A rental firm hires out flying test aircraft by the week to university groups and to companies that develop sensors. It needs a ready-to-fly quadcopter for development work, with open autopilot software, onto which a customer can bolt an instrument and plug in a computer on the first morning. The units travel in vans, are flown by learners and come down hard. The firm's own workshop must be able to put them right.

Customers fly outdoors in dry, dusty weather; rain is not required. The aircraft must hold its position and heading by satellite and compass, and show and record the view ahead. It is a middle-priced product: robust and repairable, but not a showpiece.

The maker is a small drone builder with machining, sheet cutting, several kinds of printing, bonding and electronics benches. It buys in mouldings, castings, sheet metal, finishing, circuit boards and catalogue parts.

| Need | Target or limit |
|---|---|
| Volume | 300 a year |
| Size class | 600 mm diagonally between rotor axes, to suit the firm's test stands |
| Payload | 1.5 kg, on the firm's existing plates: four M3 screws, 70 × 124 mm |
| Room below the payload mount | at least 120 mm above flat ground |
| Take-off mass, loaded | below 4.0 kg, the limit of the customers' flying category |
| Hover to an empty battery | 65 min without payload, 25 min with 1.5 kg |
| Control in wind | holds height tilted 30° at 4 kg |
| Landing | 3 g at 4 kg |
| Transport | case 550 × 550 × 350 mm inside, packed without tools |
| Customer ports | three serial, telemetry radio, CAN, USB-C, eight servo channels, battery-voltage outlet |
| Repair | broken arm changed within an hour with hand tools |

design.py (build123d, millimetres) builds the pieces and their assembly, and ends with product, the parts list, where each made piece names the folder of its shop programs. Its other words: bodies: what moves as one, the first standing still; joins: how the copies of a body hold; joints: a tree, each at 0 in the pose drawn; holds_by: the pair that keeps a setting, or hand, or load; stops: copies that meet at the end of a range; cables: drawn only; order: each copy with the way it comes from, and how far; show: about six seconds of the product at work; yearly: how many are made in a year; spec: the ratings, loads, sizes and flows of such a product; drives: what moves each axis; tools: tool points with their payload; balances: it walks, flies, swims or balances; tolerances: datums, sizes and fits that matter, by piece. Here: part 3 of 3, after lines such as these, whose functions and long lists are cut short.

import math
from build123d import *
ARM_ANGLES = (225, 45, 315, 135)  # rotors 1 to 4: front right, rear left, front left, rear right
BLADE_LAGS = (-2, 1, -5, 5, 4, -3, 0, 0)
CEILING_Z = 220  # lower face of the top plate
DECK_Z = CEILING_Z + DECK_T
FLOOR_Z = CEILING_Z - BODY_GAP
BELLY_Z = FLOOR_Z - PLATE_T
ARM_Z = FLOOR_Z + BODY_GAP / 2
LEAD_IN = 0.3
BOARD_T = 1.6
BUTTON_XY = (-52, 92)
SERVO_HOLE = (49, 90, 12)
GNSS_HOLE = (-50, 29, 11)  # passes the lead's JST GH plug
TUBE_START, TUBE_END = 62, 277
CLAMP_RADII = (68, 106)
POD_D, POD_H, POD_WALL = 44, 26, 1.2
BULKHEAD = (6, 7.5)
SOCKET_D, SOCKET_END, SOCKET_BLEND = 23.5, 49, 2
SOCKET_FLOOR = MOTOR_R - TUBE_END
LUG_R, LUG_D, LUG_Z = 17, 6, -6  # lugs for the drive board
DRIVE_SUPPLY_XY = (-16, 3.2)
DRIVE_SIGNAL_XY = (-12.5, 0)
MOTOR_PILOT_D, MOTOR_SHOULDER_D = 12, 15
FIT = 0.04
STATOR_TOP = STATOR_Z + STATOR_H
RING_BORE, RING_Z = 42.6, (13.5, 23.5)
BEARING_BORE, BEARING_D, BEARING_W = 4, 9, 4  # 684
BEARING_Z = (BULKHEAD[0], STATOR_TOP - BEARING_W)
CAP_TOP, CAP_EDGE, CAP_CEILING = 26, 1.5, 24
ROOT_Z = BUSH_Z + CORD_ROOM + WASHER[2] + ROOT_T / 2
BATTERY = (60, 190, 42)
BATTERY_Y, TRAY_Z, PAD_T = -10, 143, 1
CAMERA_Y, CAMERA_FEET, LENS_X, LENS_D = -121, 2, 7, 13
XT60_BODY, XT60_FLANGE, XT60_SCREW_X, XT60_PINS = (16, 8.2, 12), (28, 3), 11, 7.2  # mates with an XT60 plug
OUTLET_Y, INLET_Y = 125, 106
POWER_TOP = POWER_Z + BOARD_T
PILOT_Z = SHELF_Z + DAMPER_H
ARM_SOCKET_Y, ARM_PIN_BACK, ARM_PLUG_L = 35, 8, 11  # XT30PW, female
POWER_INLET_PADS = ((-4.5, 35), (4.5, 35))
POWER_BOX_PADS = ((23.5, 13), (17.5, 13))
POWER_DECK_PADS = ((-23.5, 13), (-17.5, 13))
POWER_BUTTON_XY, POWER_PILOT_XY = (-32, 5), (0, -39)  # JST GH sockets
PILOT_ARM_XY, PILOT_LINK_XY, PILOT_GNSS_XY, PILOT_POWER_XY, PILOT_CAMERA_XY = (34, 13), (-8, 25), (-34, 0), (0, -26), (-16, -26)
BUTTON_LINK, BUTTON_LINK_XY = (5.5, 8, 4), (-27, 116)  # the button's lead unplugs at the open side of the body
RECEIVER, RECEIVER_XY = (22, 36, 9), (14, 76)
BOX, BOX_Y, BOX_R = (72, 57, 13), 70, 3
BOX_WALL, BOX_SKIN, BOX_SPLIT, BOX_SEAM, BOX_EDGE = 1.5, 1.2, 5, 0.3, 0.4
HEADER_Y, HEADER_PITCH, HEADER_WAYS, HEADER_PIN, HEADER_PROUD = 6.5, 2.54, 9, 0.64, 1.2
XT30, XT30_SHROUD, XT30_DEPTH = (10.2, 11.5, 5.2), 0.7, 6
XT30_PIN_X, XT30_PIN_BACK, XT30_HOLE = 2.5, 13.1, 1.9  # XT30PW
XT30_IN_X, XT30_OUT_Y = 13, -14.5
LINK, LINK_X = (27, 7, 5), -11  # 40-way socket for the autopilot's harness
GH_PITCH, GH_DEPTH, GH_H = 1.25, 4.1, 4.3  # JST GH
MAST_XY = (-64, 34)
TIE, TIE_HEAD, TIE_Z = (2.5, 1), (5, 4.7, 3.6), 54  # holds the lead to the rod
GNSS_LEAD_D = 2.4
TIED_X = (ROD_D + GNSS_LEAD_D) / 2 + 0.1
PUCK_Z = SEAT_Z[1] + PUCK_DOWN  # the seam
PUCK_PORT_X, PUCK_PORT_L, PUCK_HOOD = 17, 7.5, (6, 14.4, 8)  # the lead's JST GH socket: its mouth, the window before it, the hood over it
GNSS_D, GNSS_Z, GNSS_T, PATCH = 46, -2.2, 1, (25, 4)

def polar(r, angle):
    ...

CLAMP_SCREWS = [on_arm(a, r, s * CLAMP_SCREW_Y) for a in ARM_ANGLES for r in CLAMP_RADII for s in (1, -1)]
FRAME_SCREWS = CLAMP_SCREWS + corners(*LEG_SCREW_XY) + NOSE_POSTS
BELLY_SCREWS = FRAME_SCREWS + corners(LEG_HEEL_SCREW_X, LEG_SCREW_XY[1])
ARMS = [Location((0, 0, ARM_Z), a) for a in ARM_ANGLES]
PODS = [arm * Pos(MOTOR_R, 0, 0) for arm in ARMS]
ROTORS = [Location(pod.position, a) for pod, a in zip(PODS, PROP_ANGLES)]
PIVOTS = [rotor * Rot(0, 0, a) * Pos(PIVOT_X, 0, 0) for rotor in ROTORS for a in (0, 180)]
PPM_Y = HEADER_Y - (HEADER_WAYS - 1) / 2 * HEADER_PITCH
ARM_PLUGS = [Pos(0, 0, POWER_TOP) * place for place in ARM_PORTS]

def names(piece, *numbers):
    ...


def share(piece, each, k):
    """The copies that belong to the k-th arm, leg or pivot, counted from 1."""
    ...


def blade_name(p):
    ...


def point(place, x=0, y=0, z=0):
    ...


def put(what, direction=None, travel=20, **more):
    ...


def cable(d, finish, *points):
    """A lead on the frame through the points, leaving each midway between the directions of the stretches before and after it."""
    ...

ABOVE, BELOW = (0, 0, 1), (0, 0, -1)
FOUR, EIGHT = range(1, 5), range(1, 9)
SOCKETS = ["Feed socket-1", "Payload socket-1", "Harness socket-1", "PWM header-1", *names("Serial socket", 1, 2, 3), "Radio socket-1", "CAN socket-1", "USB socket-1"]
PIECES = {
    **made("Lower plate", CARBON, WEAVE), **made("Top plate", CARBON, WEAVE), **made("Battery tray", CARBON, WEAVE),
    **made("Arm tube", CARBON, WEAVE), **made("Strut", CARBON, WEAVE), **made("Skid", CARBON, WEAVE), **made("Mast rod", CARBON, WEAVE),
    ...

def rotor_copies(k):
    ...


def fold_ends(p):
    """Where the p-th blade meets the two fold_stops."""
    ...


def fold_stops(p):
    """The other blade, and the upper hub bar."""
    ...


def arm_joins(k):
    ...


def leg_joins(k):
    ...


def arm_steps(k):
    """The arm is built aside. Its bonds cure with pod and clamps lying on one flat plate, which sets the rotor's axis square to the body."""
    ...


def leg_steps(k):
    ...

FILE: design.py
def propeller_steps(k):
    washers = share("Friction washer", 4, k)
    return [
        {"group": f"propeller {k}", "steps": [put(f"Lower hub bar-{k}"), put(share("Pivot bush", 2, k), ABOVE), put(share("Pivot O-ring", 2, k), ABOVE), put(washers[::2], ABOVE),
                                              put([blade_name(2 * k - 1), blade_name(2 * k)], ABOVE), put(washers[1::2], ABOVE), put(f"Upper hub bar-{k}", ABOVE), put(share("Pivot screw, thread lock", 2, k), ABOVE)]},
        put(f"@propeller {k}", ABOVE), put(share("Hub screw, thread lock", 2, k), ABOVE)]


# All plugs on the two boards of the body are made before the deck goes on; the leads that cross it are then plugged in from outside.
ORDER = [
    put("Lower plate-1"), put(names("Nose post", 1, 2) + names("Leg block", 1, 2), ABOVE, 40), put(names("Belly screw, thread lock", *range(len(CLAMP_SCREWS) + 1, len(BELLY_SCREWS) + 1)), BELOW),
    {"group": "power", "steps": [put("Power board-1"), put(names("Arm socket", *FOUR), ABOVE)]},
    put("Board insulator-1", ABOVE), put(names("Board spacer", *FOUR), ABOVE), put("@power", ABOVE, 30), put(names("Damper post", *FOUR), ABOVE), put(names("Power board screw, thread lock", *FOUR), BELOW),
    put("Battery inlet-1", ABOVE), put(names("XT60 screw, nylon patch", 1, 2), BELOW), put(["Radio receiver-1", "Button socket-1"], ABOVE),
    put(names("Tray post", *FOUR), BELOW), put(names("Tray screw, thread lock", *FOUR), ABOVE), put("Battery stop-1", BELOW), put(names("Stop screw", 1, 2), ABOVE),
    put("Camera-1", BELOW), put(names("Camera screw, nylon patch", 1, 2), ABOVE),
    *[step for k in FOUR for step in arm_steps(k)], put(names("Autopilot damper", *FOUR), ABOVE), put("Autopilot board-1", ABOVE),
    {"group": "interface", "steps": [put("Interface board-1"), put(SOCKETS, ABOVE)]},
    {"group": "deck", "steps": [
        put("Top plate-1"), put("Box base-1", ABOVE), put("@interface", ABOVE), put("Box lid-1", ABOVE), put(names("Box screw, thread lock", *FOUR), BELOW),
        put(["Power button body-1", "Power button cap-1"], ABOVE, 30), put("Power button nut-1", BELOW, 30),
        put("Mast foot-1", ABOVE), put(names("Mast screw", 1, 2), ABOVE), put(names("Mast nut", 1, 2), BELOW)]},
    put("@deck", ABOVE, 40), put(share("Deck screw, thread lock", len(FRAME_SCREWS), 1), ABOVE), put(names("Damper screw, thread lock", *FOUR), ABOVE),
    put("Deck socket-1", path=[[0, 0, -3], [0, 20, 0]]), put(names("XT60 screw, nylon patch", 3, 4), ABOVE), put("Button plug-1", (-1, 0, 0), 8),
    put(["Feed plug-1", "Harness plug-1"], (0, -1, 0), 10), put("Receiver plug-1", (1, 0, 0), 10),
    {"group": "puck", "steps": [put("Mast seat-1"), put("Puck base-1", ABOVE), put(names("Seat screw, thread lock", 1, 2, 3), ABOVE), put("GNSS module-1", ABOVE), put("Puck lid-1", ABOVE), put(names("Puck screw", 1, 2, 3), BELOW)]},
    {"group": "mast", "steps": [put("Mast stem-1"), put("Mast pin-1", (0, -1, 0), 10), put("Mast rod-1", ABOVE), put("Rod pin-1", (0, 1, 0), 10), put("Mast sleeve-1", ABOVE, 70), put("@puck", ABOVE), put("Rod pin-2", (0, 1, 0), 10)]},
    put("@mast", ABOVE), put("Cable tie-1", in_place="tied"),
    *[step for k in (1, 2) for step in leg_steps(k)],
    {"group": "carrier", "steps": [put("Battery tray-1"), put(names("Battery pad", 1, 2), ABOVE)]}, put("@carrier", BELOW), put(names("Payload standoff, thread lock", *FOUR), BELOW),
    *[step for k in FOUR for step in propeller_steps(k)],
    put("Battery-1", (0, 1, 0), 240), put(names("Battery strap", 1, 2), in_place="threaded"), put("Battery plug-1", BELOW),
]

def arm_cables(k):
    arm, pod, plug = ARMS[k - 1], PODS[k - 1], ARM_PLUGS[k - 1]
    sx, sy = (math.copysign(1, v) for v in polar(1, ARM_ANGLES[k - 1]))
    leads = []
    for pole, finish in ((1, RED), (-1, DARK)):
        y, pin, rise = pole * DRIVE_SUPPLY_XY[1], pole * XT30_PIN_X, XT30[2] / 2
        leads.append(cable(2.2, finish, point(plug, pin, ARM_PLUG_L, rise), point(plug, pin, ARM_PLUG_L + 3, rise + 0.5), point(arm, TUBE_START - 4, -y, -2), point(arm, TUBE_START + 8, -y, 0),
                           point(arm, CLAMP_RADII[1] + 20, -y, 1), point(arm, (TUBE_START + TUBE_END) / 2, 0, 2 + 1.3 * pole), point(pod, -SOCKET_END - 20, y, 1),  # the turn is its slack
                           point(pod, -SOCKET_END, y, 1), point(pod, -SOCKET_FLOOR - 1, y, 1), point(pod, DRIVE_SUPPLY_XY[0] - 2.2, y, -1.5), point(pod, DRIVE_SUPPLY_XY[0], y, LUG_Z)))
    x, y = PILOT_ARM_XY
    return leads + [cable(1.5, PALE, (sx * (x + 2), sy * y, PILOT_PLUG_Z), (sx * (x + 9), sy * (y - 1), PILOT_PLUG_Z + 1), (sx * 54, sy * 17, ARM_Z + 4), (sx * 52, sy * 26, ARM_Z), (sx * 42, sy * 29, ARM_Z + 2),
                          point(arm, TUBE_START - 7, 0, 4), point(arm, TUBE_START + 8, 0, 3.5), point(arm, CLAMP_RADII[1] - 10, 0, -2.5), point(pod, -SOCKET_END, 0, -2.5), point(pod, -SOCKET_FLOOR, 0, -1.5),
                          point(pod, DRIVE_SIGNAL_XY[0] - 3, 0, -2), point(pod, DRIVE_SIGNAL_XY[0], 0, LUG_Z))]


def body_cables():
    top, front, rear, leads = POWER_TOP, BOX_Y - BOX[1] / 2, BATTERY_Y + BATTERY[1] / 2, []
    plug_z, (mx, my), (bx, by), (rx, ry), (lx, ly) = DECK_Z + BOX_SPLIT + XT30[2] / 2, MAST_XY, BUTTON_XY, RECEIVER_XY, BUTTON_LINK_XY
    for pole, (s, finish) in enumerate(((-1, RED), (1, DARK))):
        x = s * XT60_PINS / 2
        leads.append(cable(4.2, finish, (x, rear, 162), (x, INLET_Y - 11, 162), (x, INLET_Y - 2.5, 166.5), (x, INLET_Y, 175), (x, INLET_Y, BELLY_Z - 9)))
        px, py = POWER_INLET_PADS[pole]
        leads.append(cable(4.2, finish, (x, INLET_Y, BELLY_Z + XT60_BODY[2]), (x, INLET_Y - 4, 212), (x, INLET_Y - 16, 214), (px, 70, 207), (px, py + 14, 205.5), (px, py + 3, 204), (px, py, top)))
        px, py = POWER_DECK_PADS[pole]
        leads.append(cable(2.2, finish, (x, OUTLET_Y, DECK_Z - XT60_BODY[2]), (x - 3, OUTLET_Y - 1, 204), (x - 15, OUTLET_Y - 9, 205), (x - 26, 98, 204), (x - 22, 70, 202), (px + 3, 42, 206), (px + 3, py + 9, 207), (px + 1, py + 2, 204), (px, py, top)))
        x, (px, py) = XT30_IN_X - s * XT30_PIN_X, POWER_BOX_PADS[pole]
        leads.append(cable(1.8, finish, (x, front - 8.5, plug_z), (x, front - 13, plug_z - 2), (x, front - 14.5, DECK_Z + 1), (x, front - 13, CEILING_Z - 2), (x, front - 6, 214), (x + 1, front - 2, 210), (x + 2, front - 9, 207),
                           (x + 4, py + 9, 206.5), (px - 1, py + 2, 204), (px, py, top)))
        x, y, z, (px, py) = bx + s * 2.5, ly + s, FLOOR_Z + BUTTON_LINK[2] / 2, POWER_BUTTON_XY
        leads.append(cable(1, PALE, (x, by, DECK_Z - 21), (x + 2, by + 3, z + 1), (lx - 15 + s, y - 9, z), (lx - 10, y - 1, z), (lx - 5, y, z)))
        leads.append(cable(1, PALE, (lx + BUTTON_LINK[1], y, z), (lx + 12, y - 2 * s - 4, z), (-20 + s, 95, z), (-24 + s, 62, z), (-34 + s, 44, z), (-43 + s, 25, z), (px - 11 + s, py + 4, top + 1.5), (px - 2, py - s * 0.6, top + 2)))
    for n in range(-4, 5):  # the 40-way harness, with a loop that leaves the autopilot free
        x, px = LINK_X + n * 2.7, PILOT_LINK_XY[0] + n * 2.4
        leads.append(cable(1.1, DARK, (x, front - 2.5, plug_z), (x - n * 0.2, front - 6, plug_z - 2), (x - n * 0.6, front - 6.5, DECK_Z), (x - n * 0.5, front - 3, CEILING_Z - 2), (px, front + 10, CEILING_Z - 2),
                           (px, front + 15, PILOT_PLUG_Z), (px, front + 9, PILOT_Z), (px, front - 6, PILOT_PLUG_Z - 0.5), (px, PILOT_LINK_XY[1] + 2, PILOT_PLUG_Z)))
    for n, finish in enumerate((PALE, RED, DARK)):  # receiver to the PPM pins
        x, y, z = BOX[0] / 2 + HEADER_PROUD + 8, BOX_Y + PPM_Y, DECK_Z + BOX_SPLIT + (n + 0.5) * HEADER_PITCH
        hx, hy = SERVO_HOLE[0] + (n - 1) * 1.4, SERVO_HOLE[1]
        leads.append(cable(1.2, finish, (x, y, z), (x + 5, y + 1.5, z), (x + 8, y + 8, z), (hx + 1, hy - 7, z), (hx, hy - 1.5, z - 3), (hx, hy, DECK_Z - 1), (hx - 2, hy + 1, 211), (38, hy + (n - 1) * 1.3, FLOOR_Z + 6),
                           (rx + RECEIVER[0] / 2, hy + (n - 1) * 1.3, FLOOR_Z + 5)))
    (gx, gy), (cx, cy), (px, py), (qx, qy) = PILOT_GNSS_XY, PILOT_CAMERA_XY, PILOT_POWER_XY, POWER_PILOT_XY
    mouth, puck = mx + PUCK_PORT_X, DECK_Z + PUCK_Z
    return leads + [
        cable(GNSS_LEAD_D, DARK, (mouth + 2, my, puck + GNSS_Z - GH_H / 2), (mouth - 3, my, puck - 5), (mouth - 6, my, puck - 9), (mx + 7, my, puck - 16), *[(mx + TIED_X, my, DECK_Z + TIE_Z + s * 2) for s in (1, -1)],
              (mx + 5.5, my, puck - 38), (mx + 10, my - 3, DECK_Z + 24), (*GNSS_HOLE[:2], DECK_Z + 5), (*GNSS_HOLE[:2], CEILING_Z - 1),
              (gx - 22, gy + 21, 215), (gx - 22, gy + 8, 215), (gx - 12, gy + 1, PILOT_PLUG_Z), (gx - 2, gy, PILOT_PLUG_Z)),
        cable(3, DARK, (-3, -127, BELLY_Z - CAMERA_FEET), (-3, -126.5, FLOOR_Z + 1), (4, -119, 202), (13, -98, 207), (6, -66, 212), (cx + 3, cy - 19, PILOT_PLUG_Z), (cx, cy - 2, PILOT_PLUG_Z)),
        cable(2, PALE, (qx, qy - 2, top + 2), (qx, qy - 8, top + 2.5), (qx, qy - 14, ARM_Z + 0.5), (px, qy - 7, PILOT_PLUG_Z - 0.5), (px, py - 2, PILOT_PLUG_Z)),
        cable(1.2, DARK, (rx + 6, ry - RECEIVER[1] / 2, FLOOR_Z + 3), (28, 45, FLOOR_Z + 2), (45, 28, FLOOR_Z + 2), (66, 16, FLOOR_Z + 2), (74, 15, BELLY_Z - 2), (79, 14, 160), (85, 13, 138))]


# Rails:
#   battery, 22.8 V (26.1 full), 10 A hovering empty, 20 A at 4 kg, 50 A at full thrust, 75 A for seconds with all drives at their peak and 10 A on the outlets:
#     XT60 inlet, 12 AWG, power board (soft-starting transistor switch in the return, shunt)
#   each arm, 25 A fuse: XT30 plug, 18 AWG to its drive board (built for 20 A, held to 6,500 rpm and to 16 A, less when its thermistor is hot), three pins to its motor
#   deck socket, 10 A fuse, 18 AWG; XT30 feed of the box and its payload socket, 10 A fuse, 20 AWG
#   5 V, 3 A from the power board: autopilot; through a current limiter each, the GNSS module, the camera and the box, and there through resetting fuses the radio and PPM ports
#   5 V of its own for the controller that holds the switch; the eight PWM ways carry no supply of their own
#   from the interface board 12 V, 2 A for the three serial ports and 5 V, 0.6 A for the CAN port; each drive board makes its own 12 V for gates and lamps
# Signals: one lead from the autopilot to each drive board, which returns by the supply's minus; the 40-way harness to the box; the power button to the power board's latch.
# The drives have no brakes or encoders, and the kill switch is on the radio.
# The leads of drive boards, power board and button are soldered on at the bench, and each ends in a keyed plug.
RED, DARK, PALE = "red rubber", "black rubber", "white rubber"
PILOT_PLUG_Z = PILOT_Z + BOARD_T + 2.2
CABLES = [lead for k in FOUR for lead in arm_cables(k)] + body_cables()

product = {
    "name": "Carbon quadcopter development drone, 600 mm",
    "yearly": 300,
    "pieces": PIECES,
    "bodies": {"frame": ["Lower plate-1"], **{f"rotor {k}": rotor_copies(k) for k in FOUR}, **{f"blade {p}": [blade_name(p)] for p in EIGHT}, "button": ["Power button cap-1"]},
    "joins": [*[join for k in FOUR for join in arm_joins(k)], *leg_joins(1), *leg_joins(2),
              *[[copy, "Interface board-1", "solder"] for copy in SOCKETS],
              # the plugs hold by their sprung contacts
              ["Feed plug-1", "Feed socket-1", "press"], ["Harness plug-1", "Harness socket-1", "press"], ["Receiver plug-1", "PWM header-1", "press"], ["Battery plug-1", "Battery inlet-1", "press"], ["Button plug-1", "Button socket-1", "press"],
              ["Mast pin-1", "Mast stem-1", "glue"], ["Cable tie-1", "Mast rod-1", "tie"], ["Mast rod-1", "Mast stem-1", "glue"], ["Mast rod-1", "Mast seat-1", "glue"], *[[pin, "Mast rod-1", "glue"] for pin in names("Rod pin", 1, 2)],
              *[[f"Autopilot damper-{k}", held, "glue"] for k in FOUR for held in (f"Damper post-{k}", "Autopilot board-1")], ["Board insulator-1", "Lower plate-1", "glue"],
              ["Radio receiver-1", "Lower plate-1", "glue"], ["Button socket-1", "Lower plate-1", "glue"],  # on double-sided foam tape
              *[[pad, "Battery tray-1", "glue"] for pad in names("Battery pad", 1, 2)],
              *[[strap, held, "tie"] for strap in names("Battery strap", 1, 2) for held in ("Battery-1", "Battery tray-1")]],  # cinched, and closed by hook and loop
    "joints": [*[{"name": f"rotor {k}", "type": "hinge", "on": "frame", "moves": f"rotor {k}", "at": point(ROTORS[k - 1], z=STATOR_TOP), "axis": [0, 0, 1]} for k in FOUR],
               *[{"name": f"fold {p}", "type": "hinge", "on": f"rotor {(p + 1) // 2}", "moves": f"blade {p}", "at": point(PIVOTS[p - 1], z=ROOT_Z), "axis": [0, 0, 1], "range": sorted(fold_ends(p)),
                  "holds_by": [f"Friction washer-{2 * p}", blade_name(p)]} for p in EIGHT],
               {"name": "power button", "type": "slide", "on": "frame", "moves": "button", "at": [*BUTTON_XY, DECK_Z], "axis": [0, 0, -1], "range": [0, 1.5]}],
    "stops": [{"joint": f"fold {p}", "at": end, "between": [blade_name(p), stop]} for p in EIGHT for end, stop in zip(fold_ends(p), fold_stops(p))],
    "drives": [{"joint": f"rotor {k}", "by": [f"Motor stator-{k}", f"Motor magnets-{k}"], "rated": 0.25, "peak": 0.45, "speed": 39000, "brake": False} for k in FOUR],
    "tools": [{"on": "Battery tray-1", "at": [0, 0, TRAY_Z], "payload_kg": 1.5}],
    "balances": True,  # it flies
    "tolerances": {
        "Motor base": {"general": "ISO 2768-mK", "datums": [[MOTOR_SHOULDER_D / 2, 0, BULKHEAD[1]], [(MOTOR_PILOT_D - FIT) / 2, 0, BULKHEAD[0] + 1]],
                       "features": [{"at": [0, 0, z + BEARING_W / 2], "size": "JS7", "position": 0.02, "ra": 0.8} for z in BEARING_Z]},
        "Rotor ring": {"general": "ISO 2768-mK", "datums": [[POD_D / 2 - LEAD_IN, 0, RING_Z[1]], [RING_BORE / 2, 0, STATOR_TOP]], "features": [{"at": [RING_BORE / 2, 0, STATOR_TOP], "size": "H7"}]},
        "Rotor cap": {"general": "ISO 2768-mK", "datums": [[POD_D / 2 - LEAD_IN, 0, RING_Z[1]], [0, 0, CAP_CEILING]],
                      "features": [{"at": [0, 0, CAP_CEILING], "size": "H7"}, {"at": [(RING_BORE - FIT) / 2, 0, RING_Z[1] - 1], "size": "h7", "position": 0.03}]}},
    "cables": CABLES,
    "order": ORDER,
    "show": [{"move": {f"fold {p}": 80 if p % 2 else -80 for p in EIGHT}, "seconds": 1},
             {"move": {"power button": 1.5}, "seconds": 0.3}, {"move": {"power button": 0}, "light": True, "seconds": 0.3},
             {"move": {**{f"fold {p}": -BLADE_LAGS[p - 1] for p in EIGHT}, **{f"rotor {k}": 360 if k < 3 else -360 for k in FOUR}}, "seconds": 1.5},
             {"move": {f"rotor {k}": 2880 if k < 3 else -2880 for k in FOUR}, "seconds": 3, "steady": True}],
    # watts and hours: hovering without payload; loads: one rotor's full thrust, battery and payload at 3 g, and a 3 g landing at 4 kg
    "spec": {"grams": 2400, "volts": 22.8, "watts": 210, "run_hours": 1.08, "rpm": 6500, "mates": [["Payload standoff, thread lock-1", "M3"]],
             "loads": [{"on": "Pod-1", "newtons": 20, "way": [0, 0, 1]}, {"on": "Battery tray-1", "newtons": 75, "way": [0, 0, -1]}, {"on": "Skid-1", "newtons": 60, "way": [0, 0, 1]}]},
}
